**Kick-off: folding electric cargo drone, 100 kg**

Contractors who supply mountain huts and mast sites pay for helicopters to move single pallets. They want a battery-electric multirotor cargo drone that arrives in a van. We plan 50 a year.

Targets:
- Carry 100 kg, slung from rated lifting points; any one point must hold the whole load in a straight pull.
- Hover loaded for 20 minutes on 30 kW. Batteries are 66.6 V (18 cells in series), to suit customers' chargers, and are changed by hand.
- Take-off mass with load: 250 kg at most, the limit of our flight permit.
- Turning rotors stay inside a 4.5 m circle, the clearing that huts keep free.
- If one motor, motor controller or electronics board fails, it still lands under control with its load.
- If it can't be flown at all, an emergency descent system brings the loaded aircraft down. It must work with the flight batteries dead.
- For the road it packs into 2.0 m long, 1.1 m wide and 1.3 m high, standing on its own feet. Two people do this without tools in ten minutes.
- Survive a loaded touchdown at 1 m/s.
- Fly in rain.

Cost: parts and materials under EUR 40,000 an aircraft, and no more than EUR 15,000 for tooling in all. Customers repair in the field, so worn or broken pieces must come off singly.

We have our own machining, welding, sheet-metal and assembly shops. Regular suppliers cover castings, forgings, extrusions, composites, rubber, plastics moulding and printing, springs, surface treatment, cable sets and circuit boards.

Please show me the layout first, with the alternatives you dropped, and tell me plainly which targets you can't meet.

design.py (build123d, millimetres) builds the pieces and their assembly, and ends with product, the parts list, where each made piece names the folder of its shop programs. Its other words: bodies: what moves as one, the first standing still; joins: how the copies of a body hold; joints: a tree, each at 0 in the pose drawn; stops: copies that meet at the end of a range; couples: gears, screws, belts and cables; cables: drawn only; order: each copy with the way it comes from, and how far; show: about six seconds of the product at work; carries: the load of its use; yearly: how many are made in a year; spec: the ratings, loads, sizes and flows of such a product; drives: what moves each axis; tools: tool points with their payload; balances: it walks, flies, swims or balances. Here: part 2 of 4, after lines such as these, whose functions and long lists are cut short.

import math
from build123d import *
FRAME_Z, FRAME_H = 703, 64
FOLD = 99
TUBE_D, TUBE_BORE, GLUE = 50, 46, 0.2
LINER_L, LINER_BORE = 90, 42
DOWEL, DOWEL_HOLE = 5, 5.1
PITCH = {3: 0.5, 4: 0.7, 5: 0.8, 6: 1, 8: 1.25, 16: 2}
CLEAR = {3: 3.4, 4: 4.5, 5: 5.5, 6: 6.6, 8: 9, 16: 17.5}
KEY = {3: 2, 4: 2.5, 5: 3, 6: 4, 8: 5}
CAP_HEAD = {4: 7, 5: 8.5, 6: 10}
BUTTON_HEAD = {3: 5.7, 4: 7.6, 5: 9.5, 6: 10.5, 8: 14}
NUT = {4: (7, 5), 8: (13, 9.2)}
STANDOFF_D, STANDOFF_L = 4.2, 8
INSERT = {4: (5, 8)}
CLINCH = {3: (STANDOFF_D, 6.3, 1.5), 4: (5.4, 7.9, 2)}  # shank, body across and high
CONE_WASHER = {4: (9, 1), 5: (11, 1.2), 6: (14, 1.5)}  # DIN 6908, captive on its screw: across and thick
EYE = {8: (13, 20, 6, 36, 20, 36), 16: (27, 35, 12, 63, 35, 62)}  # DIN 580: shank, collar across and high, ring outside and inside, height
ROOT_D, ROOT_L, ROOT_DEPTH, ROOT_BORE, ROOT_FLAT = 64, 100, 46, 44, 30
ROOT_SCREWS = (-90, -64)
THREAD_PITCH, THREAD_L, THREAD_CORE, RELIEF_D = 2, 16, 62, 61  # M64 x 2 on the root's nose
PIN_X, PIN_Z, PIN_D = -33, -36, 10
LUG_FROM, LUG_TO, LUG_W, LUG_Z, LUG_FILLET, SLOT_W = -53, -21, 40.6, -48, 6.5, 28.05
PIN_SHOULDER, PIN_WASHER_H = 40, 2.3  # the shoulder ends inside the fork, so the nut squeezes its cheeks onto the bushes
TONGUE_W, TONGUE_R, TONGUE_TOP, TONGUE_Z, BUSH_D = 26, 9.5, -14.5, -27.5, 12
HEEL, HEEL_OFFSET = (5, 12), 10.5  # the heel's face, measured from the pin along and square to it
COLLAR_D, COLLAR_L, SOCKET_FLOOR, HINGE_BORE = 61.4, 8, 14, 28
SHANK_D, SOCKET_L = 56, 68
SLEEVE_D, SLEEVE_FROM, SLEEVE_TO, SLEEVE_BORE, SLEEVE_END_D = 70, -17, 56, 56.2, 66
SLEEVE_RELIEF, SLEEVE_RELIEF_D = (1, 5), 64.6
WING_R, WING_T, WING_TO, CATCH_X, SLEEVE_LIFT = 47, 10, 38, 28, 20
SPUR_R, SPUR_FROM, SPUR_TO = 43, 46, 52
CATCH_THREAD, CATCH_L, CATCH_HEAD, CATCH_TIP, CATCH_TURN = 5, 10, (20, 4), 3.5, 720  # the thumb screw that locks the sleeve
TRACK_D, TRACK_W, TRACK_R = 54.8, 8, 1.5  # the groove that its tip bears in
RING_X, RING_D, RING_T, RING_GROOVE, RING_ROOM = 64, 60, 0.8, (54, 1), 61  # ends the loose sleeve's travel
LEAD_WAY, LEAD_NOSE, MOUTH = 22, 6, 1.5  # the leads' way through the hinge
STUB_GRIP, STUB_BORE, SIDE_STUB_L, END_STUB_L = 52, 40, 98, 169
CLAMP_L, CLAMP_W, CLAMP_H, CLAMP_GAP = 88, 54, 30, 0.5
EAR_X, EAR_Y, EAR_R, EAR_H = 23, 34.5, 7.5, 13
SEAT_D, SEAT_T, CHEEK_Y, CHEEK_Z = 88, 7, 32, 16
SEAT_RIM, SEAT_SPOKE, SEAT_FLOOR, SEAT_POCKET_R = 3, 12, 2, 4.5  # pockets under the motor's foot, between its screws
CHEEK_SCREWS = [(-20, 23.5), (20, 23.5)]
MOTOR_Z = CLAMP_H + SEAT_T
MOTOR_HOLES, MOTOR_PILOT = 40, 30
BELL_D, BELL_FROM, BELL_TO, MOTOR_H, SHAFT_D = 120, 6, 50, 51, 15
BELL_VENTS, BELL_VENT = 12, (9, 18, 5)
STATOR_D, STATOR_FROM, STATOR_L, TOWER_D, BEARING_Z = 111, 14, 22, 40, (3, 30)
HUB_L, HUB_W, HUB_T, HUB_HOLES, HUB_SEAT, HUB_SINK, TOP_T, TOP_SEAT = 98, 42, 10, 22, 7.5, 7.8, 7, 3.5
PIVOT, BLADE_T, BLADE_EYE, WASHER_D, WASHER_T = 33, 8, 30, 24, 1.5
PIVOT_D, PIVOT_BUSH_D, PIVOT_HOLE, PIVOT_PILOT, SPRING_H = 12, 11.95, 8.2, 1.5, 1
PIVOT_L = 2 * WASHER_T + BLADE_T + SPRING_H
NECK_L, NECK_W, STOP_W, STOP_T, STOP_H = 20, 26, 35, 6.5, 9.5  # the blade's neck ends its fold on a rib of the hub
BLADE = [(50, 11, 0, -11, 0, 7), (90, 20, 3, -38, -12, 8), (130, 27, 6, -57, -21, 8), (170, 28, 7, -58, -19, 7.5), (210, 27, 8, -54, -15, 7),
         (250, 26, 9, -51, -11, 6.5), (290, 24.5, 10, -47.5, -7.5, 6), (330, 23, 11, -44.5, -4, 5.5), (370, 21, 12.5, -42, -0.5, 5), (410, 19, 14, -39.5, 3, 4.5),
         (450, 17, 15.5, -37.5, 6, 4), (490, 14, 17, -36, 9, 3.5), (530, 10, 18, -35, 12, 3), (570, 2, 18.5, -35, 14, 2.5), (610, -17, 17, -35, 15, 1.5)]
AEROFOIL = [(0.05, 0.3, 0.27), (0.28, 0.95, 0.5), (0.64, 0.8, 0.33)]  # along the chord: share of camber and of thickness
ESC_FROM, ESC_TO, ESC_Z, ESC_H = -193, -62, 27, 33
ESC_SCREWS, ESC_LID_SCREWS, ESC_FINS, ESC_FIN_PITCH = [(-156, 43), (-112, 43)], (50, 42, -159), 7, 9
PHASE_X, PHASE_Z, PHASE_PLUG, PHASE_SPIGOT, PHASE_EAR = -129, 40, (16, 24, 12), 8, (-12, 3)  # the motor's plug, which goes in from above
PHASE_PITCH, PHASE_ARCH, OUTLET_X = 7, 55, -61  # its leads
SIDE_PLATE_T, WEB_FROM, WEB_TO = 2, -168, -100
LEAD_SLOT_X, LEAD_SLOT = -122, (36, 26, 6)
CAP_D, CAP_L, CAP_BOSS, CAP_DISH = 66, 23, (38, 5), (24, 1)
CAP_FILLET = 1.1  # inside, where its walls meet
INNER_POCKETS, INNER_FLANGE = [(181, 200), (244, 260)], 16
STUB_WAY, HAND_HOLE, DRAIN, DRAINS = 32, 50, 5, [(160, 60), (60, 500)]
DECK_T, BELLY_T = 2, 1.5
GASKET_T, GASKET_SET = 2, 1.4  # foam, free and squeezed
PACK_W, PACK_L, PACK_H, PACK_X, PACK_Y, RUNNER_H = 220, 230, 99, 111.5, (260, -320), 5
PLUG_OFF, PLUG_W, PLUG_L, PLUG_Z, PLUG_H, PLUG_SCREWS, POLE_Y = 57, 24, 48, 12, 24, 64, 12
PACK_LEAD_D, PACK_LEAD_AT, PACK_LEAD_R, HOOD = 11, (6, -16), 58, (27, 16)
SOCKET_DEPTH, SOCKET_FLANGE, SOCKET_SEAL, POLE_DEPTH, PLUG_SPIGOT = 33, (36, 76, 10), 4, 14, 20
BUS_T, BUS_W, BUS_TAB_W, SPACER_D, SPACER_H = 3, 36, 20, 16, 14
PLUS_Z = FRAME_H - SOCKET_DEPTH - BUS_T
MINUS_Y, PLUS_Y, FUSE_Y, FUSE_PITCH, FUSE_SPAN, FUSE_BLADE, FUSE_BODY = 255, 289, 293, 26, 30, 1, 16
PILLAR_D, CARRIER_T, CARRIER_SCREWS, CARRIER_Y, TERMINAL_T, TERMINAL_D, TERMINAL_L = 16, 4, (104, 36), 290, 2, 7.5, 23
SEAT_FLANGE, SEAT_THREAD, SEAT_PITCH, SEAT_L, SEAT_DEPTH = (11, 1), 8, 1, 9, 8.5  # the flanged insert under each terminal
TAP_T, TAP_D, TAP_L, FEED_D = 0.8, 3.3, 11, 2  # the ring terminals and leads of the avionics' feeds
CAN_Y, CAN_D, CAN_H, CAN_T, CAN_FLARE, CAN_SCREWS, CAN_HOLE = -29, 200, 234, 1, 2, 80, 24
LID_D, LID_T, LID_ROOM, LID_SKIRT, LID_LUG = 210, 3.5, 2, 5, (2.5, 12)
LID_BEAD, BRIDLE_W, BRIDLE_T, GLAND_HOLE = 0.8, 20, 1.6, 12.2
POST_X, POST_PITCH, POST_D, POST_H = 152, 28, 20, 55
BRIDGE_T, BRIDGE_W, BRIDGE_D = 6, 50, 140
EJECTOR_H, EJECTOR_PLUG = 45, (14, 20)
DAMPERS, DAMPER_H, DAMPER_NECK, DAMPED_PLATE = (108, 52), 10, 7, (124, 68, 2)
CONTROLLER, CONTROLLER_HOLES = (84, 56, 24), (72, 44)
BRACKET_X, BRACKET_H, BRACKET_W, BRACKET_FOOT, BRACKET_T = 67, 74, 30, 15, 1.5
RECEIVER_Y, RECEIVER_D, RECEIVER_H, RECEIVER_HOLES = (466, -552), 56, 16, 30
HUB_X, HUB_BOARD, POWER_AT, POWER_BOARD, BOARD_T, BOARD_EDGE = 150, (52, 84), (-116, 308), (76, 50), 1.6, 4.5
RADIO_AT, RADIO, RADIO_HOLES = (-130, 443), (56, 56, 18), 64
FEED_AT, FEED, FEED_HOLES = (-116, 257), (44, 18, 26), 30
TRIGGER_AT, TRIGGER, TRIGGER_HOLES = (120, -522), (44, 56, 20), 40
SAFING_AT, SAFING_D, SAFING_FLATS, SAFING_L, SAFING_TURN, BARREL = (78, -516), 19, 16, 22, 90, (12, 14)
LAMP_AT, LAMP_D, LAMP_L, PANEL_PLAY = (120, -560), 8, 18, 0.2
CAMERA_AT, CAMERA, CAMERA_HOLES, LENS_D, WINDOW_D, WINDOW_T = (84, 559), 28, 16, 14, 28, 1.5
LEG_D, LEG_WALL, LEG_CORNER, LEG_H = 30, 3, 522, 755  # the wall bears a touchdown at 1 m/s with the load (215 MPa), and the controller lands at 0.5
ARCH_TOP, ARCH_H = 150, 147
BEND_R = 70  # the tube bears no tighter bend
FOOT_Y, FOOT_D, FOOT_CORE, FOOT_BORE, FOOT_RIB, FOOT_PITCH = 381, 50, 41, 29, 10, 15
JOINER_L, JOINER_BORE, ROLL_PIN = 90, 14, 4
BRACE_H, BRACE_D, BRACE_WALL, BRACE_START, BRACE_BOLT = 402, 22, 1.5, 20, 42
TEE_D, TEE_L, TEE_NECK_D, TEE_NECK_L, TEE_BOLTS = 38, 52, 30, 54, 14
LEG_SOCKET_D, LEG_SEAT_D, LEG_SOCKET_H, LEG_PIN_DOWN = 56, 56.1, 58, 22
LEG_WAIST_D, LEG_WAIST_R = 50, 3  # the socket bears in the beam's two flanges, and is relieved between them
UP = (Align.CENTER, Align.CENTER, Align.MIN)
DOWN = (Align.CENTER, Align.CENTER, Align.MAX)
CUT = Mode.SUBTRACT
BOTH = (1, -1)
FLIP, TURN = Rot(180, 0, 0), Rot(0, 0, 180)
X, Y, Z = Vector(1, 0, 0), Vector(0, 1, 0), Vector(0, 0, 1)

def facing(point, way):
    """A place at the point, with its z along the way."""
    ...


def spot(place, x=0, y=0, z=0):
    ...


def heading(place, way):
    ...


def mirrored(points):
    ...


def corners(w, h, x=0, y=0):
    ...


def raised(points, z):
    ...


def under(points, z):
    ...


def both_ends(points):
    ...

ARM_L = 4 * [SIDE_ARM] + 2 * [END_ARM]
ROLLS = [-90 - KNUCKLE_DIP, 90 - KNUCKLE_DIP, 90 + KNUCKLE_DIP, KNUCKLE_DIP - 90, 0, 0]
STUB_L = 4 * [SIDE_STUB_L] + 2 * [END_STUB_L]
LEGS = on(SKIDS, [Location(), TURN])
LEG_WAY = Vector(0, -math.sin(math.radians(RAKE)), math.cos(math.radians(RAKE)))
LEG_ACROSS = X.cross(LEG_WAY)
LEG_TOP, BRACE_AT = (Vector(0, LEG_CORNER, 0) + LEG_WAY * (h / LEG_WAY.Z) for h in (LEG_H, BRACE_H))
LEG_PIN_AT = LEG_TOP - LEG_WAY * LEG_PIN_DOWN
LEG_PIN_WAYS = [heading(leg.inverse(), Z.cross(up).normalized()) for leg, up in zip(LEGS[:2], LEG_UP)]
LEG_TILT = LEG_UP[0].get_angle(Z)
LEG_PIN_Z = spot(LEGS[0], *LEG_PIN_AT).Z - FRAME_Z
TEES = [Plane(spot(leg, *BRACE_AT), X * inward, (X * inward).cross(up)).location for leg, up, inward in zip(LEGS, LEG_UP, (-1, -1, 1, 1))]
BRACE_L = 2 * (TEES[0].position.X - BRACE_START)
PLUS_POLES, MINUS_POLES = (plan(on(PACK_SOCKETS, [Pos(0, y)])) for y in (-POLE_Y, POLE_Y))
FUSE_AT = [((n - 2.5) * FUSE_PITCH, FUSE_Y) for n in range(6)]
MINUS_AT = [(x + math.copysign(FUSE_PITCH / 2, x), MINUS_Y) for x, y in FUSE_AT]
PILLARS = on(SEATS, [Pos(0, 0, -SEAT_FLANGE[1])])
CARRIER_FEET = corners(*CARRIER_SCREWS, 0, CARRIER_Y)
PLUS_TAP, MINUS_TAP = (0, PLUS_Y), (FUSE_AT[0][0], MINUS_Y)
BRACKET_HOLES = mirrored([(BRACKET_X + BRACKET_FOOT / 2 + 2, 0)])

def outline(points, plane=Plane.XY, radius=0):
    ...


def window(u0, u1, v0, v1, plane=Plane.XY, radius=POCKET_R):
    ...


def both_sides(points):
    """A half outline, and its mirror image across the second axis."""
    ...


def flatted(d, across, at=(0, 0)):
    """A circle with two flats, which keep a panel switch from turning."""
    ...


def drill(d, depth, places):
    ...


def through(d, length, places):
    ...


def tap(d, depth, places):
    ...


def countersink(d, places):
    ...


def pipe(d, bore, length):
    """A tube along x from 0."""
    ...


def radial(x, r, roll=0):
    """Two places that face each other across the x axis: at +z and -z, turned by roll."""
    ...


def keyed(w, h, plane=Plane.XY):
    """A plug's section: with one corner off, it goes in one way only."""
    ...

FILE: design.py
def make_pack_socket():
    """A panel socket, from under the deck at z = 0; plus is its terminal at -y."""
    with BuildPart() as socket:
        with BuildSketch():
            RectangleRounded(*SOCKET_FLANGE[:2], 6)
        extrude(amount=-SOCKET_FLANGE[2])
        with BuildSketch():
            RectangleRounded(PLUG_W + 2 * SOCKET_SEAL + 1, PLUG_L + 2 * SOCKET_SEAL + 1, 3 + SOCKET_SEAL)
        extrude(amount=-GASKET_SET, mode=CUT)
        with BuildSketch(Plane.XY.offset(PLUG_Z)):
            RectangleRounded(PLUG_W, PLUG_L, 3)
        extrude(amount=-PLUG_Z - SOCKET_DEPTH)
        extrude(keyed(PLUG_W - 7.8, PLUG_L - 7.8, Plane.XY.offset(PLUG_Z)), PLUG_SPIGOT + 1, dir=-Z, mode=CUT)
        with Locations(*mirrored([(PLUG_W / 2, 0, PLUG_Z - 5)])):  # notches for the plug's latches
            Box(1.6, 11, 3.5, align=DOWN, mode=CUT)
        drill(6, POLE_DEPTH, under([(0, s * POLE_Y) for s in BOTH], -SOCKET_DEPTH))
        drill(4, 9, raised([(0, s * PLUG_SCREWS / 2) for s in BOTH], 0))
    return socket.part


def make_socket_gasket():
    with BuildPart() as gasket:
        with BuildSketch():
            RectangleRounded(PLUG_W + 2 * SOCKET_SEAL, PLUG_L + 2 * SOCKET_SEAL, 3 + SOCKET_SEAL)
            RectangleRounded(PLUG_W, PLUG_L, 3, mode=CUT)
        extrude(amount=GASKET_T)
    return gasket.part


def make_pack_plug():
    """Each latch rocks on a web: the fingers that pull the plug squeeze its two tabs by 0.8, which lifts the barbs out. The leads leave a hood at the end away from the pack."""
    side, arm = PLUG_W / 2, PLUG_W / 2 + 3
    latch = [(side, 9.5), (arm, 9.5), (arm, PLUG_H - 1), (arm + 3, PLUG_H - 1), (arm + 3, 17), (arm + 2, 16), (arm + 2, -8), (side + 0.5, -8), (side - 0.6, -5.8), (side - 0.6, -5.1),
             (arm, -5.1), (arm, 8), (side, 8)]
    with BuildPart() as plug:
        extrude(outline(both_sides([(PLUG_L / 2, 0), (PLUG_L / 2, 12), (PLUG_L / 2 - 3, PLUG_H)]), Plane.YZ), side, both=True)
        chamfer(plug.edges().group_by(Axis.Z)[-1], 1.5)
        with BuildSketch(Plane.XY.offset(PLUG_H)):
            with Locations((0, PACK_LEAD_AT[1])):
                RectangleRounded(*HOOD, 5)
        extrude(amount=-PLUG_H + 4)
        extrude(keyed(PLUG_W - 8, PLUG_L - 8), PLUG_SPIGOT, dir=-Z)
        for s in BOTH:
            extrude(outline([(s * x, z) for x, z in latch], Plane.XZ), 5, both=True)
    return plug.part


def busbar(head, terminals, poles, feed):
    """A spine with a head at each end and a tab to each pack's socket."""
    front, rear = (y for x, y in poles[::2])
    with BuildPart() as bar:
        with BuildSketch() as sketch:
            Rectangle(BUS_TAB_W, 2 * head)
            with Locations((0, front)):
                Rectangle(BUS_W, head - front, align=(Align.CENTER, Align.MIN))
            with Locations((0, rear)):
                Rectangle(BUS_W, head + rear, align=(Align.CENTER, Align.MAX))
            with GridLocations(0, 2 * head, 1, 2):
                Rectangle(2 * terminals[-1][0] + BUS_TAB_W - 4, BUS_TAB_W)
            with Locations((0, front), (0, rear)):
                Rectangle(2 * PACK_X + BUS_TAB_W, BUS_TAB_W)
            fillet(sketch.vertices(), 4)
            for d, holes in ((CLEAR[5], both_ends(terminals)), (CLEAR[6], poles), (CLINCH[4][0], both_ends([feed]))):
                with Locations(*holes):
                    Circle(d / 2, mode=CUT)
        extrude(amount=BUS_T)
    return bar.part


def make_plus_busbar():
    return busbar(PLUS_Y, FUSE_AT, PLUS_POLES, PLUS_TAP)


def make_minus_busbar():
    return busbar(MINUS_Y, MINUS_AT, MINUS_POLES, MINUS_TAP)


def make_bus_spacer():
    """From the minus bar up to a socket's terminal.."""
    with BuildPart() as spacer:
        Cylinder(SPACER_D / 2, SPACER_H, align=UP)
        chamfer(spacer.edges().group_by(Axis.Z)[-1], 0.5)
        drill(CLEAR[6], SPACER_H, [Pos(0, 0, SPACER_H)])
    return spacer.part


def make_fuse_carrier():
    """Carries the bars' heads and the fuses of six motors. Its laminate is the flame-retardant grade PF CP 205 (V-0), which neither melts nor softens beside a hot joint.."""
    edge = PILLAR_D / 2 + 2
    with BuildPart() as carrier:
        extrude(window(MINUS_AT[0][0] - edge, MINUS_AT[-1][0] + edge, MINUS_Y - edge, FUSE_Y + FUSE_SPAN + edge), CARRIER_T, dir=Z)
        for top in PILLARS:
            with Locations(top):
                Cylinder(PILLAR_D / 2, top.position.Z, align=DOWN)
        with Locations((0, FUSE_Y + FUSE_SPAN / 2, PLUS_Z - SEAT_FLANGE[1])):  # room for the fuses' bodies
            Box(6 * FUSE_PITCH, FUSE_BODY + 1, BUS_T, align=UP, mode=CUT)
        drill(SEAT_THREAD, SEAT_DEPTH, PILLARS)
        drill(SEAT_THREAD - SEAT_PITCH, SEAT_DEPTH + 2 * SEAT_PITCH, PILLARS)
        drill(CLEAR[4], CARRIER_T, raised(CARRIER_FEET, CARRIER_T))
    return carrier.part


def make_terminal_insert():
    """Screw, spring washer, copper and this flange clamp each other, and the carrier only locates them: 4 kN are 56 MPa on the flange's 71 mm2."""
    (across, thick), r = SEAT_FLANGE, SEAT_THREAD / 2
    with BuildPart() as insert:
        revolve(outline([(2.5, 0), (across / 2, 0), (across / 2, -thick), (r, -thick), (r, 0.6 - SEAT_L), (r - 0.6, -SEAT_L), (2.5, -SEAT_L)], Plane.XZ), Axis.Z)
    return insert.part


def make_motor_fuse():
    with BuildPart() as fuse:
        with Locations((0, FUSE_SPAN / 2)):
            Box(12, FUSE_SPAN + 11.6, FUSE_BLADE, align=UP)
        with Locations((0, FUSE_SPAN / 2, FUSE_BLADE / 2)):
            Box(12, FUSE_BODY, 8)
        drill(5.3, FUSE_BLADE, raised([(0, 0), (0, FUSE_SPAN)], FUSE_BLADE))
    return fuse.part


def make_cable_lug():
    """Crimped to a lead; it passes every bore from the pod to the hatch."""
    with BuildPart() as lug:
        with BuildSketch():
            with Locations((0, 3)):
                SlotOverall(18, 12, rotation=90)
        extrude(amount=TERMINAL_T)
        with Locations(facing((0, TERMINAL_L, TERMINAL_D / 2 + 0.1), Y)):
            Cylinder(TERMINAL_D / 2, 14, align=DOWN)
            Cylinder(2.4, 10, align=DOWN, mode=CUT)
        drill(5.3, TERMINAL_T, [Pos(0, 0, TERMINAL_T)])
    return lug.part


def make_feed_terminal():
    with BuildPart() as terminal:
        with BuildSketch():
            Circle(4)
            Rectangle(TAP_D - 0.5, TAP_L - 4, align=(Align.CENTER, Align.MIN))
        extrude(amount=TAP_T)
        with Locations(facing((0, TAP_L, TAP_D / 2 + 0.1), Y)):
            Cylinder(TAP_D / 2, 4.8, align=DOWN)
            Cylinder(0.9, 4, align=DOWN, mode=CUT)
        drill(4.3, TAP_T, [Pos(0, 0, TAP_T)])
    return terminal.part


# ---------------------------------------------------------------- parachute
def make_bridge_post():
    with BuildPart() as post:
        Cylinder(POST_D / 2, POST_H, align=UP)
        chamfer(post.edges().filter_by(GeomType.CIRCLE), 0.5)
        tap(5, 12, [Pos(0, 0, POST_H), FLIP])
    return post.part


def make_bridge():
    with BuildPart() as bridge:
        with BuildSketch() as sketch:
            Rectangle(2 * POST_X + POST_D + 2, BRIDGE_W)
            Circle(BRIDGE_D / 2)
            fillet(sketch.vertices().filter_by(lambda v: abs(v.Y) > 1), 8)
            Circle(CAN_HOLE / 2, mode=CUT)
            with Locations(*corners(2 * POST_X, POST_PITCH), *corners(CAN_SCREWS, CAN_SCREWS)):
                Circle(CLEAR[5] / 2, mode=CUT)
        extrude(amount=BRIDGE_T)
    return bridge.part


def make_canister():
    r, knee = CAN_D / 2, CAN_H - 2 * CAN_FLARE
    with BuildPart() as can:
        with BuildSketch(Plane.XZ) as sketch:
            add(outline([(CAN_HOLE / 2, 0), (r, 0), (r, knee), (r + CAN_FLARE, CAN_H - 0.4), (r + CAN_FLARE - 0.9, CAN_H), (r - CAN_T, knee + 0.3), (r - CAN_T, CAN_T), (CAN_HOLE / 2, CAN_T)]))
            for z, radius in ((0, 5), (CAN_T, 5 - CAN_T)):
                fillet(sketch.vertices().filter_by(lambda v: abs(v.Y - z) < 0.01).sort_by(Axis.X)[-1], radius)
        revolve(axis=Axis.Z)
        drill(CLEAR[5], CAN_T, raised(corners(CAN_SCREWS, CAN_SCREWS), CAN_T))
    return can.part


def make_canister_lid():
    """Three beads snap under the flared rim, which springs between them: 100 to 150 N, and the ejector throws it off."""
    r, rim = LID_D / 2, CAN_D / 2 + CAN_FLARE
    skirt, tip = rim + 1, rim - LID_BEAD
    with BuildPart() as lid:
        revolve(outline([(0, LID_ROOM), (rim - 4, LID_ROOM), (rim - 4, 0), (skirt, 0), (skirt, -LID_SKIRT), (r, -LID_SKIRT), (r, LID_T - 1), (r - 1, LID_T), (0, LID_T)], Plane.XZ), Axis.Z)
        for turn in (30, 150, 270):
            with Locations(Rot(0, 0, turn)):
                Box(2 * rim - 6, LID_ROOM, LID_ROOM, align=UP)
            revolve(outline([(r - 1, 0), (rim + 0.3, 0), (tip, -2), (tip, -2.6), (skirt, -LID_SKIRT), (r - 1, -LID_SKIRT)], Plane.XZ.rotated((0, 0, turn - 6))), Axis.Z, 12)
            revolve(window(skirt, r + LID_LUG[0], -LID_LUG[1], LID_T - 1, Plane.XZ.rotated((0, 0, turn - 4)), 1), Axis.Z, 8)  # a lug to lever it off by
        with Locations(*mirrored([(rim, 0, LID_ROOM)])):  # the bridle's tapes pass here
            Box(16, 2 * BRIDLE_W + 4, LID_ROOM + LID_SKIRT, align=DOWN, mode=CUT)
    return lid.part


def make_ejector():
    with BuildPart() as ejector:
        Cylinder(BRIDGE_D / 2, 12, align=UP)
        Cylinder(35, EJECTOR_H, align=UP)
        Cylinder(EJECTOR_PLUG[0] / 2, EJECTOR_PLUG[1], align=DOWN)  # the trigger's screw-locked M12 plug, under the bridge
        with Locations((0, 0, EJECTOR_H)):
            Cylinder(CAN_D / 2 - 4, 3, align=DOWN)
        drill(5, 10, under(corners(CAN_SCREWS, CAN_SCREWS), 0))
    return ejector.part


def make_canopy():
    with BuildPart() as canopy:
        Cylinder(CAN_D / 2 - CAN_T - 0.5, CAN_H - CAN_T - EJECTOR_H - 0.5, align=UP)
        fillet(canopy.edges().filter_by(GeomType.CIRCLE), 15)
    return canopy.part


# ---------------------------------------------------------------- avionics
def make_damper():
    with BuildPart() as damper:
        neck = DAMPER_NECK / 2
        low = [(2, -DECK_T - 1.5), (neck + 1, -DECK_T - 1.5), (neck + 1, -DECK_T), (neck, -DECK_T), (neck, 0), (5.5, 0), (7, 3)]
        revolve(outline(low + [(r, DAMPER_H - z) for r, z in reversed(low)], Plane.XZ), Axis.Z)
    return damper.part


def make_damped_plate():
    with BuildPart() as plate:
        with BuildSketch():
            RectangleRounded(*DAMPED_PLATE[:2], 8)
            with Locations(*corners(*DAMPERS)):
                Circle(DAMPER_NECK / 2, mode=CUT)
            with Locations(*corners(*CONTROLLER_HOLES)):
                Circle(CLEAR[3] / 2, mode=CUT)
        extrude(amount=DAMPED_PLATE[2])
    return plate.part


def make_flight_controller():
    with BuildPart() as case:
        Box(*CONTROLLER, align=UP)
        fillet(case.edges().filter_by(Axis.Z), 4)
        with Locations((0, 0, CONTROLLER[2])):
            with GridLocations(0, 7, 1, 7):
                Box(CONTROLLER[0], 4, 4, align=DOWN, mode=CUT)
        drill(3, 6, under(corners(*CONTROLLER_HOLES), 0))
    return case.part


def make_receiver_bracket():
    t, foot = BRACKET_T, BRACKET_X + BRACKET_FOOT + BRACKET_T
    with BuildPart() as bracket:
        with BuildSketch(Plane.XZ) as sketch:
            add(outline(both_sides([(BRACKET_X + t, BRACKET_H), (BRACKET_X + t, t), (foot, t), (foot, 0), (BRACKET_X, 0), (BRACKET_X, BRACKET_H - t)])[:6] + [(0, BRACKET_H - t), (0, BRACKET_H)]))
            for point, radius in (((BRACKET_X + t, BRACKET_H), 2 * t), ((BRACKET_X, 0), 2 * t), ((BRACKET_X + t, t), t), ((BRACKET_X, BRACKET_H - t), t)):
                fillet(sketch.vertices().sort_by_distance(point)[0], radius)
            mirror(about=Plane.YZ)
        extrude(amount=BRACKET_W / 2, both=True)
        drill(CLEAR[3], t, raised(BRACKET_HOLES, t) + raised(mirrored([(RECEIVER_HOLES / 2, 0)]), BRACKET_H))
    return bracket.part


def make_position_receiver():
    with BuildPart() as puck:
        Cylinder(RECEIVER_D / 2, RECEIVER_H, align=UP)
        fillet(puck.edges().group_by(Axis.Z)[-1], 5)
        drill(3, 6, under(mirrored([(RECEIVER_HOLES / 2, 0)]), 0))
    return puck.part


def make_radio():
    with BuildPart() as radio:
        Box(*RADIO, align=UP)
        fillet(radio.edges().filter_by(Axis.Z), 4)
        Box(16, RADIO_HOLES + 8, 2, align=UP)
        drill(CLEAR[3], 2, raised([(0, s * RADIO_HOLES / 2) for s in BOTH], 2))
    return radio.part


def make_camera():
    with BuildPart() as camera:
        Box(CAMERA, CAMERA, CAMERA + 4, align=UP)
        fillet(camera.edges().filter_by(Axis.Y).group_by(Axis.Z)[-1], 4)
        with Locations(facing((0, 0, CAMERA / 2 + 2), Y)):
            Cylinder(LENS_D / 2, CAMERA - 2, align=UP)
        drill(3, 6, under(mirrored([(CAMERA_HOLES / 2, 0)]), 0))
    return camera.part


def make_feed_fuse():
    with BuildPart() as block:
        Box(*FEED, align=UP)
        fillet(block.edges().filter_by(Axis.Z), 2)
        drill(3, 6, under(mirrored([(FEED_HOLES / 2, 0)]), 0))
    return block.part


def make_parachute_trigger():
    with BuildPart() as case:
        Box(*TRIGGER, align=UP)
        fillet(case.edges().filter_by(Axis.Z), 4)
        drill(3, 6, under([(0, s * TRIGGER_HOLES / 2) for s in BOTH], 0))
    return case.part


def make_safing_switch():
    """Its face lies on the panel at z = 0. The key comes out only when it is turned to armed, as drawn, so a streamer on the key shows that the parachute is safe."""
    with BuildPart() as switch:
        Cylinder(SAFING_D / 2 + 1.5, 3, align=UP)
        chamfer(switch.edges().group_by(Axis.Z)[-1], 1)
        extrude(flatted(SAFING_D, SAFING_FLATS), SAFING_L, dir=-Z)
        drill(BARREL[0] + 0.1, BARREL[1], [Pos(0, 0, 3)])
    return switch.part


def make_safing_barrel():
    with BuildPart() as barrel:
        with Locations((0, 0, 3)):
            Cylinder(BARREL[0] / 2, BARREL[1], align=DOWN)
            Box(1.6, 6, BARREL[1] - 2, align=DOWN, mode=CUT)
    return barrel.part


def make_armed_lamp():
    with BuildPart() as lamp:
        revolve(outline([(0, -LAMP_L), (LAMP_D / 2 - 0.4, -LAMP_L), (LAMP_D / 2, 0.4 - LAMP_L), (LAMP_D / 2, 0), (5, 0), (5, 1), (4.5, 1.5), (2.5, 1.5), (1.5, 2.5), (0, 2.5)], Plane.XZ), Axis.Z)
    return lamp.part


def board(size):
    with BuildPart() as bare:
        Box(*size, BOARD_T, align=UP)
        drill(3.2, BOARD_T, raised(corners(*(side - 2 * BOARD_EDGE for side in size)), BOARD_T))
    return bare.part


def make_signal_hub():
    return board(HUB_BOARD)


def make_power_board():
    return board(POWER_BOARD)


# ---------------------------------------------------------------- landing gear
def bent(points, radius):
    """A leg tube along the corners (y, z)."""
    with BuildLine(Plane.YZ) as path:
        FilletPolyline(*points, radius=radius)
    with BuildSketch(Plane((0, *points[0]), z_dir=Y)) as ring:
        Circle(LEG_D / 2)
        Circle(LEG_D / 2 - LEG_WALL, mode=CUT)
    sweep(ring.sketch, path.wire())


def make_leg():
    with BuildPart() as leg:
        bent([(FOOT_Y, 0), (LEG_CORNER, 0), (LEG_TOP.Y, LEG_TOP.Z)], BEND_R)
        through(ROLL_PIN, 2 * LEG_D, [facing((0, FOOT_Y + FOOT_PITCH, 0), X)] + [facing(LEG_PIN_AT, way) for way in LEG_PIN_WAYS])  # a hole for either side
        through(CLEAR[4], 2 * LEG_D, [facing(BRACE_AT + LEG_WAY * s * TEE_BOLTS, LEG_ACROSS) for s in BOTH])
    return leg.part


def make_skid_arch():
    with BuildPart() as arch:
        bent(both_sides([(-FOOT_Y, 0), (-ARCH_TOP - ARCH_H, 0), (-ARCH_TOP, ARCH_H)]), BEND_R)
        through(ROLL_PIN, 2 * LEG_D, [facing((0, s * (FOOT_Y - FOOT_PITCH), 0), X) for s in BOTH])
    return arch.part


def make_skid_joiner():
    """Inside the foot, where it alone takes the moment between leg and arch: 290 MPa in a loaded touchdown at 1 m/s, against a yield of 480.."""
    with BuildPart() as joiner:
        pipe(LEG_D - 2 * LEG_WALL - GLUE, JOINER_BORE, JOINER_L)
        chamfer(joiner.edges().filter_by(GeomType.CIRCLE).group_by(SortBy.RADIUS)[-1], 0.5)
        through(ROLL_PIN, LEG_D, [Pos(JOINER_L / 2 + s * FOOT_PITCH, 0, 0) for s in BOTH])
    return joiner.part


def make_foot():
    rib = [(-FOOT_RIB / 2, FOOT_CORE / 2), (1 - FOOT_RIB / 2, FOOT_D / 2), (FOOT_RIB / 2 - 1, FOOT_D / 2), (FOOT_RIB / 2, FOOT_CORE / 2)]
    ribs = [(k * FOOT_PITCH + x, r) for k in range(-2, 3) for x, r in rib]
    with BuildPart() as foot:
        revolve(outline([(ribs[0][0], FOOT_BORE / 2), *ribs, (ribs[-1][0], FOOT_BORE / 2)]), Axis.X)
        through(ROLL_PIN + 1, 2 * FOOT_D, [Pos(s * FOOT_PITCH, 0, 0) for s in BOTH])
    return foot.part


def make_leg_socket():
    """The leg leans toward +x in it.."""
    axis = Pos(0, 0, LEG_PIN_Z) * Rot(0, LEG_TILT, 0)
    with BuildPart() as socket:
        Cylinder(LEG_SOCKET_D / 2, LEG_SOCKET_H, align=UP)
        chamfer(socket.edges().filter_by(GeomType.CIRCLE), 1)
        revolve(window(LEG_WAIST_D / 2, LEG_SOCKET_D, INNER_FLANGE, FRAME_H - INNER_FLANGE, Plane.XZ, LEG_WAIST_R), Axis.Z, mode=CUT)
        drill(LEG_D + GLUE, 2 * LEG_SOCKET_H, [axis * Pos(0, 0, LEG_PIN_DOWN)])
        drill(6, LEG_SOCKET_H / 2, [Pos(0, 0, LEG_SOCKET_H)])
        through(ROLL_PIN, 2 * LEG_SOCKET_D, [facing(axis.position, Y)])
    return socket.part


def tee(k):
    """The brace leaves along x. The bolts are shear pins: their lock nuts are run up only until they touch."""
    up, across = (heading(TEES[k].inverse() * LEGS[k], way) for way in (LEG_WAY, LEG_ACROSS))
    bolts = [facing(up * s * TEE_BOLTS, across) for s in BOTH]
    with BuildPart() as fitting:
        with Locations(facing((0, 0, 0), up)):
            Cylinder(TEE_D / 2, TEE_L)
        with Locations(facing((0, 0, 0), X)):
            Cylinder(TEE_NECK_D / 2, TEE_NECK_L, align=UP)
        with Locations(*bolts):
            Cylinder(5, TEE_D + 1)
        with Locations((BRACE_BOLT, 0, 0)):
            Cylinder(5, TEE_NECK_D + 2)
        through(LEG_D + 0.5, 2 * TEE_L, [facing((0, 0, 0), up)])
        drill(BRACE_D + 0.5, TEE_NECK_L - BRACE_START, [facing((TEE_NECK_L, 0, 0), X)])
        through(CLEAR[4], 2 * TEE_D, bolts + [Pos(BRACE_BOLT, 0, 0)])
    return fitting.part


def make_brace_tee():
    return tee(0)


def make_mirrored_brace_tee():
    with BuildPart() as fitting:
        mirror(tee(0), about=Plane.XY)
    return fitting.part


def make_brace():
    with BuildPart() as brace:
        pipe(BRACE_D, BRACE_D - 2 * BRACE_WALL, BRACE_L)
        through(CLEAR[4], 2 * BRACE_D, [Pos(x, 0, 0) for x in (BRACE_BOLT - BRACE_START, BRACE_L - BRACE_BOLT + BRACE_START)])
    return brace.part


# ---------------------------------------------------------------- arm hinge
def stub(k):
    """Joins a hinge root to the frame, with the root's holes at the hinge's roll."""
    with BuildPart() as tube:
        pipe(TUBE_D, STUB_BORE, STUB_L[k])
        drill(DOWEL_HOLE, 10, radial(STUB_GRIP / 2, TUBE_D / 2, 0 if k < 4 else 90))
        for x in ROOT_SCREWS:
            drill(5, 10, radial(STUB_L[k] - ROOT_DEPTH + ROOT_L + x, TUBE_D / 2, ROLLS[k] + 90))
    return tube.part


def make_right_stub():
    return stub(0)


def make_left_stub():
    return stub(2)


def make_end_stub():
    return stub(4)


def make_hinge_root():
    """The fork, and the hard anodised thread that the sleeve draws the socket onto. Its bond lets go at 150 C, so a worn one is changed on the frame."""
    r, bore = ROOT_D / 2, (TUBE_D + GLUE) / 2
    with BuildPart() as root:
        revolve(outline([(-ROOT_L, 0), (0, 0), (0, RELIEF_D / 2), (-1.5, r), (-THREAD_L, r), (-THREAD_L, RELIEF_D / 2), (LUG_TO, RELIEF_D / 2), (LUG_TO, r), (-ROOT_L, r)]), Axis.X)
        with BuildSketch(Plane.YZ.offset(LUG_FROM)) as lug:
            Circle(r)
            Rectangle(LUG_W, -LUG_Z, align=(Align.CENTER, Align.MAX))
            fillet(lug.vertices().filter_by(lambda v: LUG_Z + 1 < v.Y < -1), LUG_FILLET)
        extrude(amount=LUG_TO - LUG_FROM)
        fillet(root.edges().filter_by(Axis.Y).group_by(Axis.Z)[0].sort_by(Axis.X)[-1], 10)
        revolve(outline([(-ROOT_L, 0), (-ROOT_L, bore + 0.5), (0.5 - ROOT_L, bore), (ROOT_DEPTH - ROOT_L, bore), (ROOT_DEPTH - ROOT_L, ROOT_BORE / 2),
                         (-MOUTH, ROOT_BORE / 2), (0, ROOT_BORE / 2 + MOUTH), (0, 0)]), Axis.X, mode=CUT)
        for s in BOTH:  # flats for the screws' heads
            extrude(window(-ROOT_L, LUG_FROM, -r, r, Plane.XZ.offset(s * ROOT_FLAT), 0), r - ROOT_FLAT + 1, dir=-Y * s, mode=CUT)
        extrude(window(PIN_X - HEEL_OFFSET, 0, LUG_Z, -10, Plane.XZ, 0), SLOT_W / 2, both=True, mode=CUT)
        through(PIN_D, 2 * LUG_W, [facing((PIN_X, 0, PIN_Z), Y)])
        through(CLEAR[5], 2 * ROOT_D, [facing((x, 0, 0), Y) for x in ROOT_SCREWS])
    return root.part

def make_hinge_socket():
    """Its collar takes the flight moment. The tongue guides the fold, and its heel lands flat on the floor of the fork."""
    bore, back = (TUBE_D + GLUE) / 2, PIN_X - TONGUE_R
    heel = [spot(Pos(PIN_X, 0, PIN_Z) * Rot(0, -FOLD, 0), -HEEL_OFFSET, 0, -along) for along in HEEL]
    with BuildPart() as socket:
        revolve(outline([(0, HINGE_BORE / 2), (SOCKET_FLOOR, HINGE_BORE / 2), (SOCKET_FLOOR, bore), (SOCKET_L - 0.5, bore), (SOCKET_L, bore + 0.5), (SOCKET_L, SHANK_D / 2 - 0.5),
                         (SOCKET_L - 0.5, SHANK_D / 2), (COLLAR_L, SHANK_D / 2), (COLLAR_L, COLLAR_D / 2 - 0.3), (COLLAR_L - 0.3, COLLAR_D / 2), (0, COLLAR_D / 2)]), Axis.X)
        with BuildSketch(Plane.XZ) as tongue:
            add(outline([(0, TONGUE_TOP), (back, TONGUE_TOP), (back, heel[0].Z), *[(point.X, point.Z) for point in heel], (heel[1].X, TONGUE_Z), (0, TONGUE_Z)]))
            for point, radius in (((back, TONGUE_TOP), 15), ((back, heel[0].Z), TONGUE_R), ((heel[1].X, TONGUE_Z), 5.5)):
                fillet(tongue.vertices().sort_by_distance(point)[0], radius)
        extrude(amount=TONGUE_W / 2, both=True)
        through(BUSH_D, 2 * TONGUE_W, [facing((PIN_X, 0, PIN_Z), Y)])
        through(DOWEL_HOLE, 2 * SHANK_D, [facing((SOCKET_FLOOR + LINER_L / 2, 0, 0), Y)])
        revolve(window(CATCH_X - TRACK_W / 2, CATCH_X + TRACK_W / 2, TRACK_D / 2, SHANK_D, radius=TRACK_R), Axis.X, mode=CUT)  # keeps the catch screw's marks off the sleeve's seat
        revolve(window(RING_X, RING_X + RING_GROOVE[1], RING_GROOVE[0] / 2, SHANK_D, radius=0), Axis.X, mode=CUT)
    return socket.part


def make_lead_guide():
    """A bell mouth in the socket. It reaches past the stop faces, so the leads meet no metal edge and can't be caught between them.."""
    r, bore, back = (HINGE_BORE - GLUE) / 2, LEAD_WAY / 2, SOCKET_FLOOR + 2.5
    with BuildPart() as guide:
        with BuildSketch() as sketch:
            add(outline([(-LEAD_NOSE, r), (SOCKET_FLOOR, r), (SOCKET_FLOOR, r + 4), (back, r + 4), (back, bore), (-LEAD_NOSE, bore)]))
            fillet(sketch.vertices().group_by(Axis.Y)[0], 2)
        revolve(axis=Axis.X)
    return guide.part


def make_lock_sleeve():
    """A union nut: it screws onto the root's nose, and its shoulder draws the socket's collar against the stop face.
     It is run up hand tight, 20 N m."""
    start, end = SLEEVE_RELIEF
    bore = [(SLEEVE_FROM, ROOT_D / 2 + 0.3), (SLEEVE_FROM + 0.3, ROOT_D / 2), (start, ROOT_D / 2), (start, SLEEVE_RELIEF_D / 2), (end, SLEEVE_RELIEF_D / 2), (end, THREAD_CORE / 2),
            (COLLAR_L, THREAD_CORE / 2), (COLLAR_L, SLEEVE_BORE / 2), (RING_X - SLEEVE_LIFT, SLEEVE_BORE / 2), (RING_X - SLEEVE_LIFT, RING_ROOM / 2), (SLEEVE_TO, RING_ROOM / 2)]
    skin = [(SLEEVE_TO, SLEEVE_END_D / 2 - 1), (SLEEVE_TO - 1, SLEEVE_END_D / 2), (SPUR_TO, SLEEVE_END_D / 2), (SPUR_TO, SPUR_R), (SPUR_FROM, SPUR_R), (SPUR_FROM, SLEEVE_D / 2 + 1),
            (WING_TO, SLEEVE_D / 2 + 1), (WING_TO, WING_R + 1), (SLEEVE_FROM, WING_R + 1)]
    with BuildPart() as sleeve:
        with BuildSketch(Plane.YZ.offset(SLEEVE_FROM)):
            Circle(SLEEVE_D / 2)
            RectangleRounded(WING_T, 2 * WING_R, 3)
        extrude(amount=SLEEVE_TO - SLEEVE_FROM)
        revolve(outline(bore + skin), Axis.X, mode=Mode.INTERSECT)
        drill(CATCH_THREAD, 10, [facing((CATCH_X, SLEEVE_D / 2, 0), Y)])
    return sleeve.part


def make_catch_screw():
    """Its tip is at z = 0. Finger tight, 0.8 N m, it presses with 800 N and holds the sleeve with 9 N m; the thread would unwind with 3 N m if it had no friction at all."""
    r, (across, high) = CATCH_THREAD / 2, CATCH_HEAD
    with BuildPart() as part:
        revolve(outline([(0, 0), (CATCH_TIP / 2, 0), (CATCH_TIP / 2, 1), (r, 1.6), (r, CATCH_L), (across / 2 - 0.5, CATCH_L), (across / 2, CATCH_L + 0.5),
                         (across / 2, CATCH_L + high - 0.5), (across / 2 - 0.5, CATCH_L + high), (0, CATCH_L + high)], Plane.XZ), Axis.Z)
    return part.part


def make_sleeve_ring():
    with BuildPart() as ring:
        pipe(RING_D, RING_GROOVE[0], RING_T)
    return ring.part


def make_hinge_pin():
    """ISO 7379, 10 x 40; the shoulder ends at z = 0."""
    r, head = PIN_D / 2, PIN_SHOULDER
    with BuildPart() as pin:
        revolve(outline([(0, -13), (3.25, -13), (4, -12.25), (4, -2.8), (3.1, -2.8), (3.1, 0), (r, 0), (r, head), (8, head), (8, head + 6.4), (7.4, head + 7), (0, head + 7)], Plane.XZ), Axis.Z)
        key_hole(5, head + 7, 4.2)
    return pin.part


def make_hinge_washer():
    """Free height 2.6. The nut is set until the hinge drags 30 N m, about 10 kN on the bronze flanges: an unlocked end arm sinks and stops short of its heel.."""
    with BuildPart() as washer:
        revolve(outline([(9, 0), (9, 2), (4.2, PIN_WASHER_H), (4.2, PIN_WASHER_H - 2)], Plane.XZ), Axis.Z)
    return washer.part


def make_hinge_bush():
    with BuildPart() as bush:
        revolve(outline([(PIN_D / 2, -11), (BUSH_D / 2 - 0.2, -11), (BUSH_D / 2, -10.4), (BUSH_D / 2, 0), (9, 0), (9, 1), (PIN_D / 2, 1)], Plane.XZ), Axis.Z)
    return bush.part


def arm_tube(k):
    """From the socket's floor to the pod's cap."""
    length = ARM_L[k] - SOCKET_FLOOR + LINER_L / 2
    rotor = length - LINER_L / 2
    with BuildPart() as tube:
        pipe(TUBE_D, TUBE_BORE, length)
        through(DOWEL_HOLE, 2 * TUBE_D, [radial(LINER_L / 2, 0, ROLLS[k] + 90)[0], Pos(rotor, 0, 0)])
        with BuildSketch():
            with Locations((rotor + LEAD_SLOT_X, 0)):
                RectangleRounded(*LEAD_SLOT)
        extrude(amount=TUBE_D, both=True, mode=CUT)
    return tube.part


def make_right_arm_tube():
    return arm_tube(0)


def make_left_arm_tube():
    return arm_tube(2)


def make_end_arm_tube():
    return arm_tube(4)


def make_tube_liner():
    with BuildPart() as liner:
        pipe(TUBE_BORE - GLUE, LINER_BORE, LINER_L)
        chamfer(liner.edges().filter_by(GeomType.CIRCLE).group_by(SortBy.RADIUS)[-1], 0.5)
        through(DOWEL_HOLE, 2 * TUBE_D, [Pos(LINER_L / 2, 0, 0)])
    return liner.part


def make_lead_bush():
    """Keeps the leads off the carbon's edge, and closes the gap under the controller, which shuts it in.."""
    with BuildPart() as bush:
        for inset, seat in ((-3, TUBE_D + 0.3), (0.2, TUBE_BORE - 2)):
            with BuildSketch(Plane.XY.offset(ESC_Z - 0.3)):
                RectangleRounded(LEAD_SLOT[0] - 2 * inset, LEAD_SLOT[1] - 2 * inset, LEAD_SLOT[2] - inset)
                RectangleRounded(LEAD_SLOT[0] - 2.8, LEAD_SLOT[1] - 2.8, LEAD_SLOT[2] - 1.4, mode=CUT)
            extrude(amount=-6.5)
            through(seat, 2 * LEAD_SLOT[0], [facing((0, 0, 0), X)])
    return bush.part


# ---------------------------------------------------------------- pod
def make_pod_clamp():
    """One half: its screws go in at +y, and those of the other half into its threads at -y."""
    with BuildPart() as clamp:
        with Locations((0, 0, CLAMP_GAP)):
            Box(CLAMP_L, CLAMP_W, CLAMP_H - CLAMP_GAP, align=UP)
        with BuildSketch(Plane.XY.offset(CLAMP_GAP)) as ears:
            Rectangle(CLAMP_L, CLAMP_W)
            with GridLocations(2 * EAR_X, 0, 2, 1):
                SlotCenterToCenter(2 * EAR_Y, 2 * EAR_R, rotation=90)
            fillet(ears.vertices().filter_by(lambda v: abs(abs(v.Y) - CLAMP_W / 2) < 0.01 and abs(v.X) < CLAMP_L / 2 - 1), 5.5)
        extrude(amount=EAR_H - CLAMP_GAP)
        through(TUBE_D, 2 * CLAMP_L, [facing((0, 0, 0), X)])
        drill(CLEAR[5], EAR_H, raised(mirrored([(EAR_X, EAR_Y)]), EAR_H))
        drill(9.5, 5.5, raised(mirrored([(EAR_X, EAR_Y)]), EAR_H))
        drill(5, EAR_H, raised(mirrored([(EAR_X, -EAR_Y)]), EAR_H))
        drill(DOWEL_HOLE, 10, [Pos(0, 0, CLAMP_H)])
        tap(5, 10.5, [facing((x, s * CLAMP_W / 2, z), Y * s) for x, z in CHEEK_SCREWS for s in BOTH])
    return clamp.part


def make_motor_plate():
    with BuildPart() as plate:
        with Locations((0, 0, CHEEK_Z)):
            Cylinder(SEAT_D / 2, MOTOR_Z - CHEEK_Z, align=UP)
        with Locations((0, 0, CLAMP_H)):
            Box(SEAT_D, CLAMP_W + 0.1, CLAMP_H, align=DOWN, mode=CUT)
            for s in BOTH:
                with Locations((0, s * (CHEEK_Y + 10))):
                    Box(SEAT_D, 20, CLAMP_H, align=DOWN, mode=CUT)
        with BuildSketch(Plane.XY.offset(MOTOR_Z)) as pockets:
            Circle(SEAT_D / 2 - SEAT_RIM)
            Circle(MOTOR_PILOT / 2 + SEAT_RIM, mode=CUT)
            for s in BOTH:
                Rectangle(SEAT_D, SEAT_SPOKE, rotation=45 * s, mode=CUT)
            fillet(pockets.vertices().filter_by(lambda v: abs(v.Y) > 1), SEAT_POCKET_R)
        extrude(amount=SEAT_FLOOR - SEAT_T, mode=CUT)
        drill(MOTOR_PILOT + 0.1, SEAT_T, [Pos(0, 0, MOTOR_Z)])
        drill(CLEAR[5], SEAT_T, under(corners(MOTOR_HOLES, MOTOR_HOLES), CLAMP_H))
        countersink(5, under(corners(MOTOR_HOLES, MOTOR_HOLES), CLAMP_H))
        through(CLEAR[5], SEAT_D, [facing((x, 0, z), Y) for x, z in CHEEK_SCREWS])
    return plate.part


def make_pod_side_plate():
    """Carries the two controllers above and below the tube."""
    low = CHEEK_Z + 1
    half = [(WEB_TO, low), (30, low), (30, CLAMP_H - 0.5), (-36, CLAMP_H - 0.5), (-42, MOTOR_Z + 4), (WEB_TO + 12, MOTOR_Z + 4), (WEB_TO, ESC_Z + ESC_H - 6), (WEB_FROM, ESC_Z + ESC_H - 6)]
    with BuildPart() as plate:
        extrude(outline(half + [(x, -y) for x, y in reversed(half)], radius=3), SIDE_PLATE_T / 2, both=True)
        for d, holes in ((5, CHEEK_SCREWS), (4, ESC_SCREWS)):
            through(CLEAR[d], 2 * SIDE_PLATE_T, [Pos(x, s * y) for x, y in holes for s in BOTH])
    return plate.part


def make_pod_cap():
    """A dome with a dished boss and a ribbed skirt; its spigot is set in silicone in the liner, and pulls out for service."""
    r, plug, boss, dish = CAP_D / 2 - 1.5, (LINER_BORE - GLUE) / 2, CAP_BOSS[0] / 2, CAP_DISH[0] / 2
    foot, floor = CAP_L - CAP_BOSS[1], CAP_L - CAP_DISH[1]
    skirt_root, spigot_root, boss_root = (11.4, r - 2.3), (16.2, plug + 1.1), (CAP_L - 2, boss - 2)
    with BuildPart() as cap:
        with BuildSketch() as section:
            with BuildLine():
                Polyline((floor - 2, 0), (floor, 0), (floor, dish - 1), (CAP_L, dish), (CAP_L, boss - 1), (CAP_L - 0.8, boss - 0.2), (foot, boss + 0.3))
                RadiusArc((foot, boss + 0.3), (12, r - 0.3), -20)
                Polyline((12, r - 0.3), (0, r), (0, r - 2), skirt_root, spigot_root, (0, plug + 0.8), (0, plug), (-11.3, plug - 0.12), (-12, plug - 0.7),
                         (-12, plug - 1.8), (foot - 2.4, plug - 2.1), (foot - 1, boss - 1.7), boss_root, (CAP_L - 2, dish + 0.8), (floor - 2, dish - 0.2), (floor - 2, 0))
            make_face()
            fillet([section.vertices().sort_by_distance(root)[0] for root in (skirt_root, spigot_root, boss_root)], CAP_FILLET)
        revolve(axis=Axis.X)
        with Locations(*[Rot(30 * k, 0, 0) * facing((0, r - 0.2, 0), X) for k in range(12)]):
            Cone(1.7, 1.2, 11, align=UP)
    return cap.part


def make_speed_controller():
    top = ESC_Z + ESC_H
    with BuildPart() as case:
        extrude(window(-CHEEK_Y, CHEEK_Y, ESC_Z, top, Plane.YZ.offset(ESC_FROM), 6), ESC_TO - ESC_FROM, dir=X)
        chamfer(case.faces().sort_by(Axis.X)[0].edges(), 2)
        with Locations(*[(ESC_TO - 6 - ESC_FIN_PITCH * k, 0, top) for k in range(ESC_FINS)]):  # fins in the propeller's wash
            Box(5, 2 * CHEEK_Y, 12, align=DOWN, mode=CUT)
        drill(7, 2, raised(corners(*ESC_LID_SCREWS), top))
        with Locations(*raised(corners(*ESC_LID_SCREWS), top - 2)):
            Cylinder(2.75, 1.6, align=UP)
        for start, floor in ((PHASE_X + PHASE_EAR[0] - 5, PHASE_Z), (PHASE_X + PHASE_PLUG[0] / 2 + 2, ESC_Z + 4)):  # the motor's plug and its leads lie here
            extrude(window(start, ESC_TO, -PHASE_PLUG[1] / 2 - 3, PHASE_PLUG[1] / 2 + 3, Plane.XY.offset(top), 0), top - floor, dir=-Z, mode=CUT)
        extrude(keyed(PHASE_PLUG[0] - 3.8, PHASE_PLUG[1] - 2.8, Plane((PHASE_X, 0, PHASE_Z))), PHASE_SPIGOT + 1, dir=-Z, mode=CUT)
        drill(3, 7, [Pos(PHASE_X + PHASE_EAR[0], 0, PHASE_Z)])
        drill(4, 8, [facing((x, s * CHEEK_Y, z), Y * s) for x, z in ESC_SCREWS for s in BOTH])
    return case.part


def make_phase_plug():
    """An angled plug: it goes in square to its leads, and a screw through its ear keeps it there."""
    with BuildPart() as plug:
        Box(*PHASE_PLUG, align=UP)
        with Locations((0, 0, PHASE_PLUG[2])):  # its grip
            Box(4, 16, 6, align=UP)
        with BuildSketch():
            SlotCenterPoint((PHASE_EAR[0] / 2, 0), (PHASE_EAR[0], 0), 8)
        extrude(amount=PHASE_EAR[1])
        drill(CLEAR[3], PHASE_EAR[1], [Pos(PHASE_EAR[0], 0, PHASE_EAR[1])])
        extrude(keyed(PHASE_PLUG[0] - 4, PHASE_PLUG[1] - 3), PHASE_SPIGOT, dir=-Z)
    return plug.part


def make_motor_base():
    """The stator carrier, with a seat for a bearing at each end of its tower. A potted outlet takes the leads out past the bell's rim."""
    low, high = BEARING_Z
    with BuildPart() as base:
        revolve(outline([(12, -2), (MOTOR_PILOT / 2, -2), (MOTOR_PILOT / 2, 0), (44, 0), (44, 5.5), (34, 5.5), (34, 11), (TOWER_D / 2 + 3, 11), (TOWER_D / 2 + 3, STATOR_FROM), (TOWER_D / 2, STATOR_FROM),
                         (TOWER_D / 2, high + 9), (16, high + 9), (16, high), (14, high), (14, low + 9), (16, low + 9), (16, low), (12, low)], Plane.XZ), Axis.Z)
        heel = -SEAT_D / 2 - 2
        extrude(outline([(OUTLET_X, -4), (heel, -4), (heel, 0), (-40, 0), (-40, BELL_FROM - 1.5), (OUTLET_X, BELL_FROM - 1.5)], Plane.XZ), PHASE_PLUG[1] / 2, both=True)
        drill(5, 10.5, under(corners(MOTOR_HOLES, MOTOR_HOLES), 0))
    return base.part


def make_motor_stator():
    with BuildPart() as stator:
        with BuildSketch(Plane.XY.offset(STATOR_FROM)):
            Circle(STATOR_D / 2)
            with PolarLocations(STATOR_D / 2, 36):
                Rectangle(8, 2, mode=CUT)
            Circle(TOWER_D / 2, mode=CUT)
            with PolarLocations(30, 6):
                Circle(7, mode=CUT)
        extrude(amount=STATOR_L)
        revolve(window(41, 50, STATOR_FROM - 5, STATOR_FROM + STATOR_L + 5, Plane.XZ, 3), Axis.Z)  # the windings' heads
    return stator.part


def make_motor_bearing():
    with BuildPart() as bearing:
        revolve(outline([(SHAFT_D / 2, 0), (10.2, 0), (10.2, 0.5), (13.5, 0.5), (13.5, 0), (16, 0), (16, 9), (13.5, 9), (13.5, 8.5), (10.2, 8.5), (10.2, 9), (SHAFT_D / 2, 9)], Plane.XZ), Axis.Z)
    return bearing.part


def make_motor_bell():
    """Bell, magnets and shaft."""
    r, shaft, gap, seat = BELL_D / 2, SHAFT_D / 2 - 0.02, STATOR_D / 2 + 0.5, BEARING_Z[1] + 9
    with BuildPart() as bell:
        revolve(outline([(0, 0), (shaft, 0), (shaft, 1.9), (shaft - 0.4, 1.9), (shaft - 0.4, BEARING_Z[0]), (shaft, BEARING_Z[0]), (shaft, seat), (10, seat), (10, seat + 2), (22, seat + 2), (26, BELL_TO - 4),
                         (r - 6, BELL_TO - 4), (r - 2, BELL_TO - 8), (r - 2, STATOR_FROM + STATOR_L), (gap, STATOR_FROM + STATOR_L), (gap, STATOR_FROM), (r - 2, STATOR_FROM), (r - 2, BELL_FROM),
                         (r - 1, BELL_FROM), (r, BELL_FROM + 1), (r, BELL_TO - 4), (r - 4, BELL_TO), (25, BELL_TO), (24, MOTOR_H), (shaft, MOTOR_H), (shaft, MOTOR_H + 4), (0, MOTOR_H + 4)], Plane.XZ), Axis.Z)
        with Locations((0, 0, BELL_TO)):  # vents between the vanes on its shoulder
            with PolarLocations(r, BELL_VENTS):
                Box(*BELL_VENT, align=(Align.MAX, Align.CENTER, Align.MAX), mode=CUT)
        drill(4, 10, raised(corners(HUB_HOLES, HUB_HOLES), MOTOR_H))
    return bell.part


def make_motor_circlip():
    with BuildPart() as clip:
        with BuildSketch(Plane.XY.offset(BEARING_Z[0] - 1)):
            Circle(10)
            Circle(SHAFT_D / 2 - 0.42, mode=CUT)
            Rectangle(20, 3, align=(Align.MIN, Align.CENTER), mode=CUT)
        extrude(amount=1)
    return clip.part


def hub_outline(width):
    with BuildSketch() as sketch:
        end, eye = HUB_L / 2, HUB_L / 2 - PIVOT
        add(outline(both_sides([(14, -width / 2), (end, -eye + 2), (end, eye - 2), (14, width / 2)]), radius=10))
    return sketch.sketch


def make_propeller_hub():
    top = HUB_T + STOP_H
    with BuildPart() as hub:
        extrude(hub_outline(HUB_W), top, dir=Z)
        for a, b in ((-HUB_L, -STOP_W / 2), (STOP_T - STOP_W / 2, STOP_W / 2 - STOP_T), (STOP_W / 2, HUB_L)):
            extrude(window(a, b, -HUB_W, HUB_W, Plane.XY.offset(top), 0), STOP_H, dir=-Z, mode=CUT)
        drill(SHAFT_D + 0.1, top, [Pos(0, 0, top)])
        drill(8, HUB_T, raised(mirrored([(PIVOT, 0)]), HUB_T))
        drill(PIVOT_D, PIVOT_PILOT, raised(mirrored([(PIVOT, 0)]), HUB_T))
        drill(CLEAR[4], HUB_T, raised(corners(HUB_HOLES, HUB_HOLES), HUB_T))
        drill(HUB_SINK, top - HUB_SEAT, raised(corners(HUB_HOLES, HUB_HOLES), top))
    return hub.part


def make_propeller_top_plate():
    with BuildPart() as plate:
        extrude(hub_outline(HUB_W - 6), TOP_T, dir=Z)
        drill(SHAFT_D + 0.1, TOP_T, [Pos(0, 0, TOP_T)])
        drill(PIVOT_HOLE, TOP_T, raised(mirrored([(PIVOT, 0)]), TOP_T))
        drill(PIVOT_D, PIVOT_PILOT, under(mirrored([(PIVOT, 0)]), 0))
        drill(BUTTON_HEAD[8] + 0.5, TOP_T - TOP_SEAT, raised(mirrored([(PIVOT, 0)]), TOP_T))
    return plate.part


def aerofoil(radius, lead_y, lead_z, trail_y, trail_z, thick):
    lead, trail = Vector(radius - PIVOT, lead_y, lead_z), Vector(radius - PIVOT, trail_y, trail_z)
    chord = trail - lead
    lift = chord.cross(X).normalized() * thick
    camber = 0.25 if radius > 80 else 0
    top, bottom = ([lead + chord * at + lift * (camber * arch + s * half) for at, arch, half in AEROFOIL] for s in BOTH)
    return Face(Wire([Edge.make_spline([trail, *reversed(top), lead, *bottom, trail], parameters=[0, 3, 6, 8, 9, 10, 12, 15, 18])]))


def make_ccw_blade():
    """Along +x from its pivot; it runs toward +y."""
    with BuildPart() as blade:
        loft([aerofoil(*row) for row in BLADE])
        with BuildSketch():
            Circle(BLADE_EYE / 2)
            Rectangle(NECK_L, NECK_W, align=(Align.MIN, Align.CENTER))
            Circle(PIVOT_D / 2, mode=CUT)
        extrude(amount=BLADE_T / 2, both=True)
    return blade.part


def make_cw_blade():
    with BuildPart() as blade:
        mirror(make_ccw_blade(), about=Plane.XZ)
    return blade.part


def make_blade_washer():
    with BuildPart() as washer:
        Cylinder(WASHER_D / 2, WASHER_T, align=UP)
        Cylinder(PIVOT_D / 2, WASHER_T, align=UP, mode=CUT)
    return washer.part


def make_blade_bush():
    """Piloted in hub and top plate, which take the blade's 5 kN."""
    length = PIVOT_L + 2 * PIVOT_PILOT
    with BuildPart() as bush:
        Cylinder(PIVOT_BUSH_D / 2, length, align=UP)
        chamfer(bush.edges().group_by(Axis.Z)[-1], 0.3)
        drill(PIVOT_HOLE, length, [Pos(0, 0, length)])
    return bush.part


def make_blade_spring():
    """Free height 1.6."""
    high = SPRING_H + 0.2
    with BuildPart() as disc:
        revolve(outline([(12.5, 0), (12.5, 0.7), (6.1, high), (6.1, high - 0.7)], Plane.XZ), Axis.Z)
    return disc.part


# ---------------------------------------------------------------- standard parts
def key_hole(across, top, depth):
    with BuildSketch(Plane.XY.offset(top)) as sketch:
        RegularPolygon(across / 2, 6, major_radius=False)
    extrude(sketch.sketch, -depth, mode=CUT)


def screw(d, length, head, top):
    with BuildPart() as part:
        revolve(outline([(0, -length), (d / 2 - 0.5, -length), (d / 2, 0.5 - length), *head, (0, top)], Plane.XZ), Axis.Z)
        key_hole(KEY[round(d)], top, 0.35 * d)
    return part.part


def make_cap_screw(d, length):
    r = CAP_HEAD[d] / 2
    return screw(d, length, [(d / 2, 0), (r, 0), (r, 0.9 * d), (r - 0.1 * d, d)], d)


def make_button_screw(d, length):
    r = BUTTON_HEAD[d] / 2
    return screw(d, length, [(d / 2, 0), (r, 0), (r, 0.1 * d), (0.78 * r, 0.35 * d), (0.48 * r, 0.55 * d)], 0.55 * d)


def make_terminal_screw(d, length):
    """A button screw with a captive conical spring washer, drawn flat as it is when tight; z = 0 is under the washer."""
    (across, thick), r = CONE_WASHER[d], BUTTON_HEAD[d] / 2
    head = [(d / 2, 0), (across / 2, 0), (across / 2, thick), (r, thick), (r, thick + 0.1 * d), (0.78 * r, thick + 0.35 * d), (0.48 * r, thick + 0.55 * d)]
    return screw(d, length - thick, head, thick + 0.55 * d)


def make_countersunk_screw(d, length):
    return screw(d, length, [(d / 2, -0.62 * d), (1.12 * d, 0)], 0)


def make_insert(d):
    across, length = INSERT[d]
    with BuildPart() as insert:
        Cylinder(across / 2, length, align=DOWN)
        drill(d, length, [Location()])
    return insert.part


def make_clinch_nut(d):
    shank, across, high = CLINCH[d]
    with BuildPart() as nut:
        revolve(outline([(d / 2, -0.9), (shank / 2, -0.9), (shank / 2, 0), (across / 2, 0), (across / 2, high), (d / 2, high)], Plane.XZ), Axis.Z)
    return nut.part


def make_gland():
    with BuildPart() as gland:
        revolve(outline([(2, -8), (6, -8), (6, 5.5), (8.35, 5.5), (8.35, 16), (6, 22), (2, 22)], Plane.XZ), Axis.Z)
        with BuildSketch():
            RegularPolygon(7.5, 6, major_radius=False)
            Circle(2, mode=CUT)
        extrude(amount=3.5)
    return gland.part


def make_thin_nut(d, across, high):
    with BuildPart() as nut:
        with BuildSketch():
            RegularPolygon(across / 2, 6, major_radius=False)
            Circle(d / 2, mode=CUT)
        extrude(amount=high)
    return nut.part


def make_hole_plug():
    r = HAND_HOLE / 2 - 0.05
    with BuildPart() as plug:
        revolve(outline([(0, 1.5), (r + 3, 1.5), (r + 3, 0), (r, 0), (r, -BELLY_T - 0.05), (r + 0.6, -BELLY_T - 0.5), (r - 0.6, -10), (r - 1.5, -10), (r - 1.5, 0), (0, 0)], Plane.XZ), Axis.Z)
        with PolarLocations(r, 6):
            Box(6, 4, 10, align=DOWN, mode=CUT)
    return plug.part


def make_lock_nut(d):
    across, high = NUT[d]
    with BuildPart() as nut:
        with BuildSketch():
            RegularPolygon(across / 2, 6, major_radius=False)
        extrude(amount=high - 1.8)
        Cylinder(0.45 * across, high, align=UP)
        Cylinder(d / 2, high, align=UP, mode=CUT)
    return nut.part


def make_dowel(length):
    with BuildPart() as pin:
        Cylinder(DOWEL / 2, length, align=UP)
        chamfer(pin.edges().filter_by(GeomType.CIRCLE), 0.5)
    return pin.part


def make_spring_pin(length):
    with BuildPart() as pin:
        with BuildSketch():
            Circle(ROLL_PIN / 2)
            Circle(ROLL_PIN / 2 - 0.8, mode=CUT)
            Rectangle(0.5, ROLL_PIN, align=(Align.CENTER, Align.MAX), mode=CUT)
        extrude(amount=length / 2, both=True)
    return pin.part


def make_standoff():
    with BuildPart() as standoff:
        Cylinder(STANDOFF_D / 2, STANDOFF_L, align=UP)
        Cylinder(1.5, STANDOFF_L, align=UP, mode=CUT)
    return standoff.part


def make_eye_bolt(d):
    length, collar, thick, outside, inside, high = EYE[d]
    wire, lead = (outside - inside) / 2, 0.6 * PITCH[d]
    with BuildPart() as bolt:
        revolve(outline([(0, -length), (d / 2 - lead, -length), (d / 2, lead - length), (d / 2, 0), (collar / 2, 0), (collar / 2, 0.45 * thick), (0.28 * wire, thick), (0, thick)], Plane.XZ), Axis.Z)
        with Locations(facing((0, 0, high - outside / 2), Y)):
            Torus((outside - wire) / 2, wire / 2)
    return bolt.part
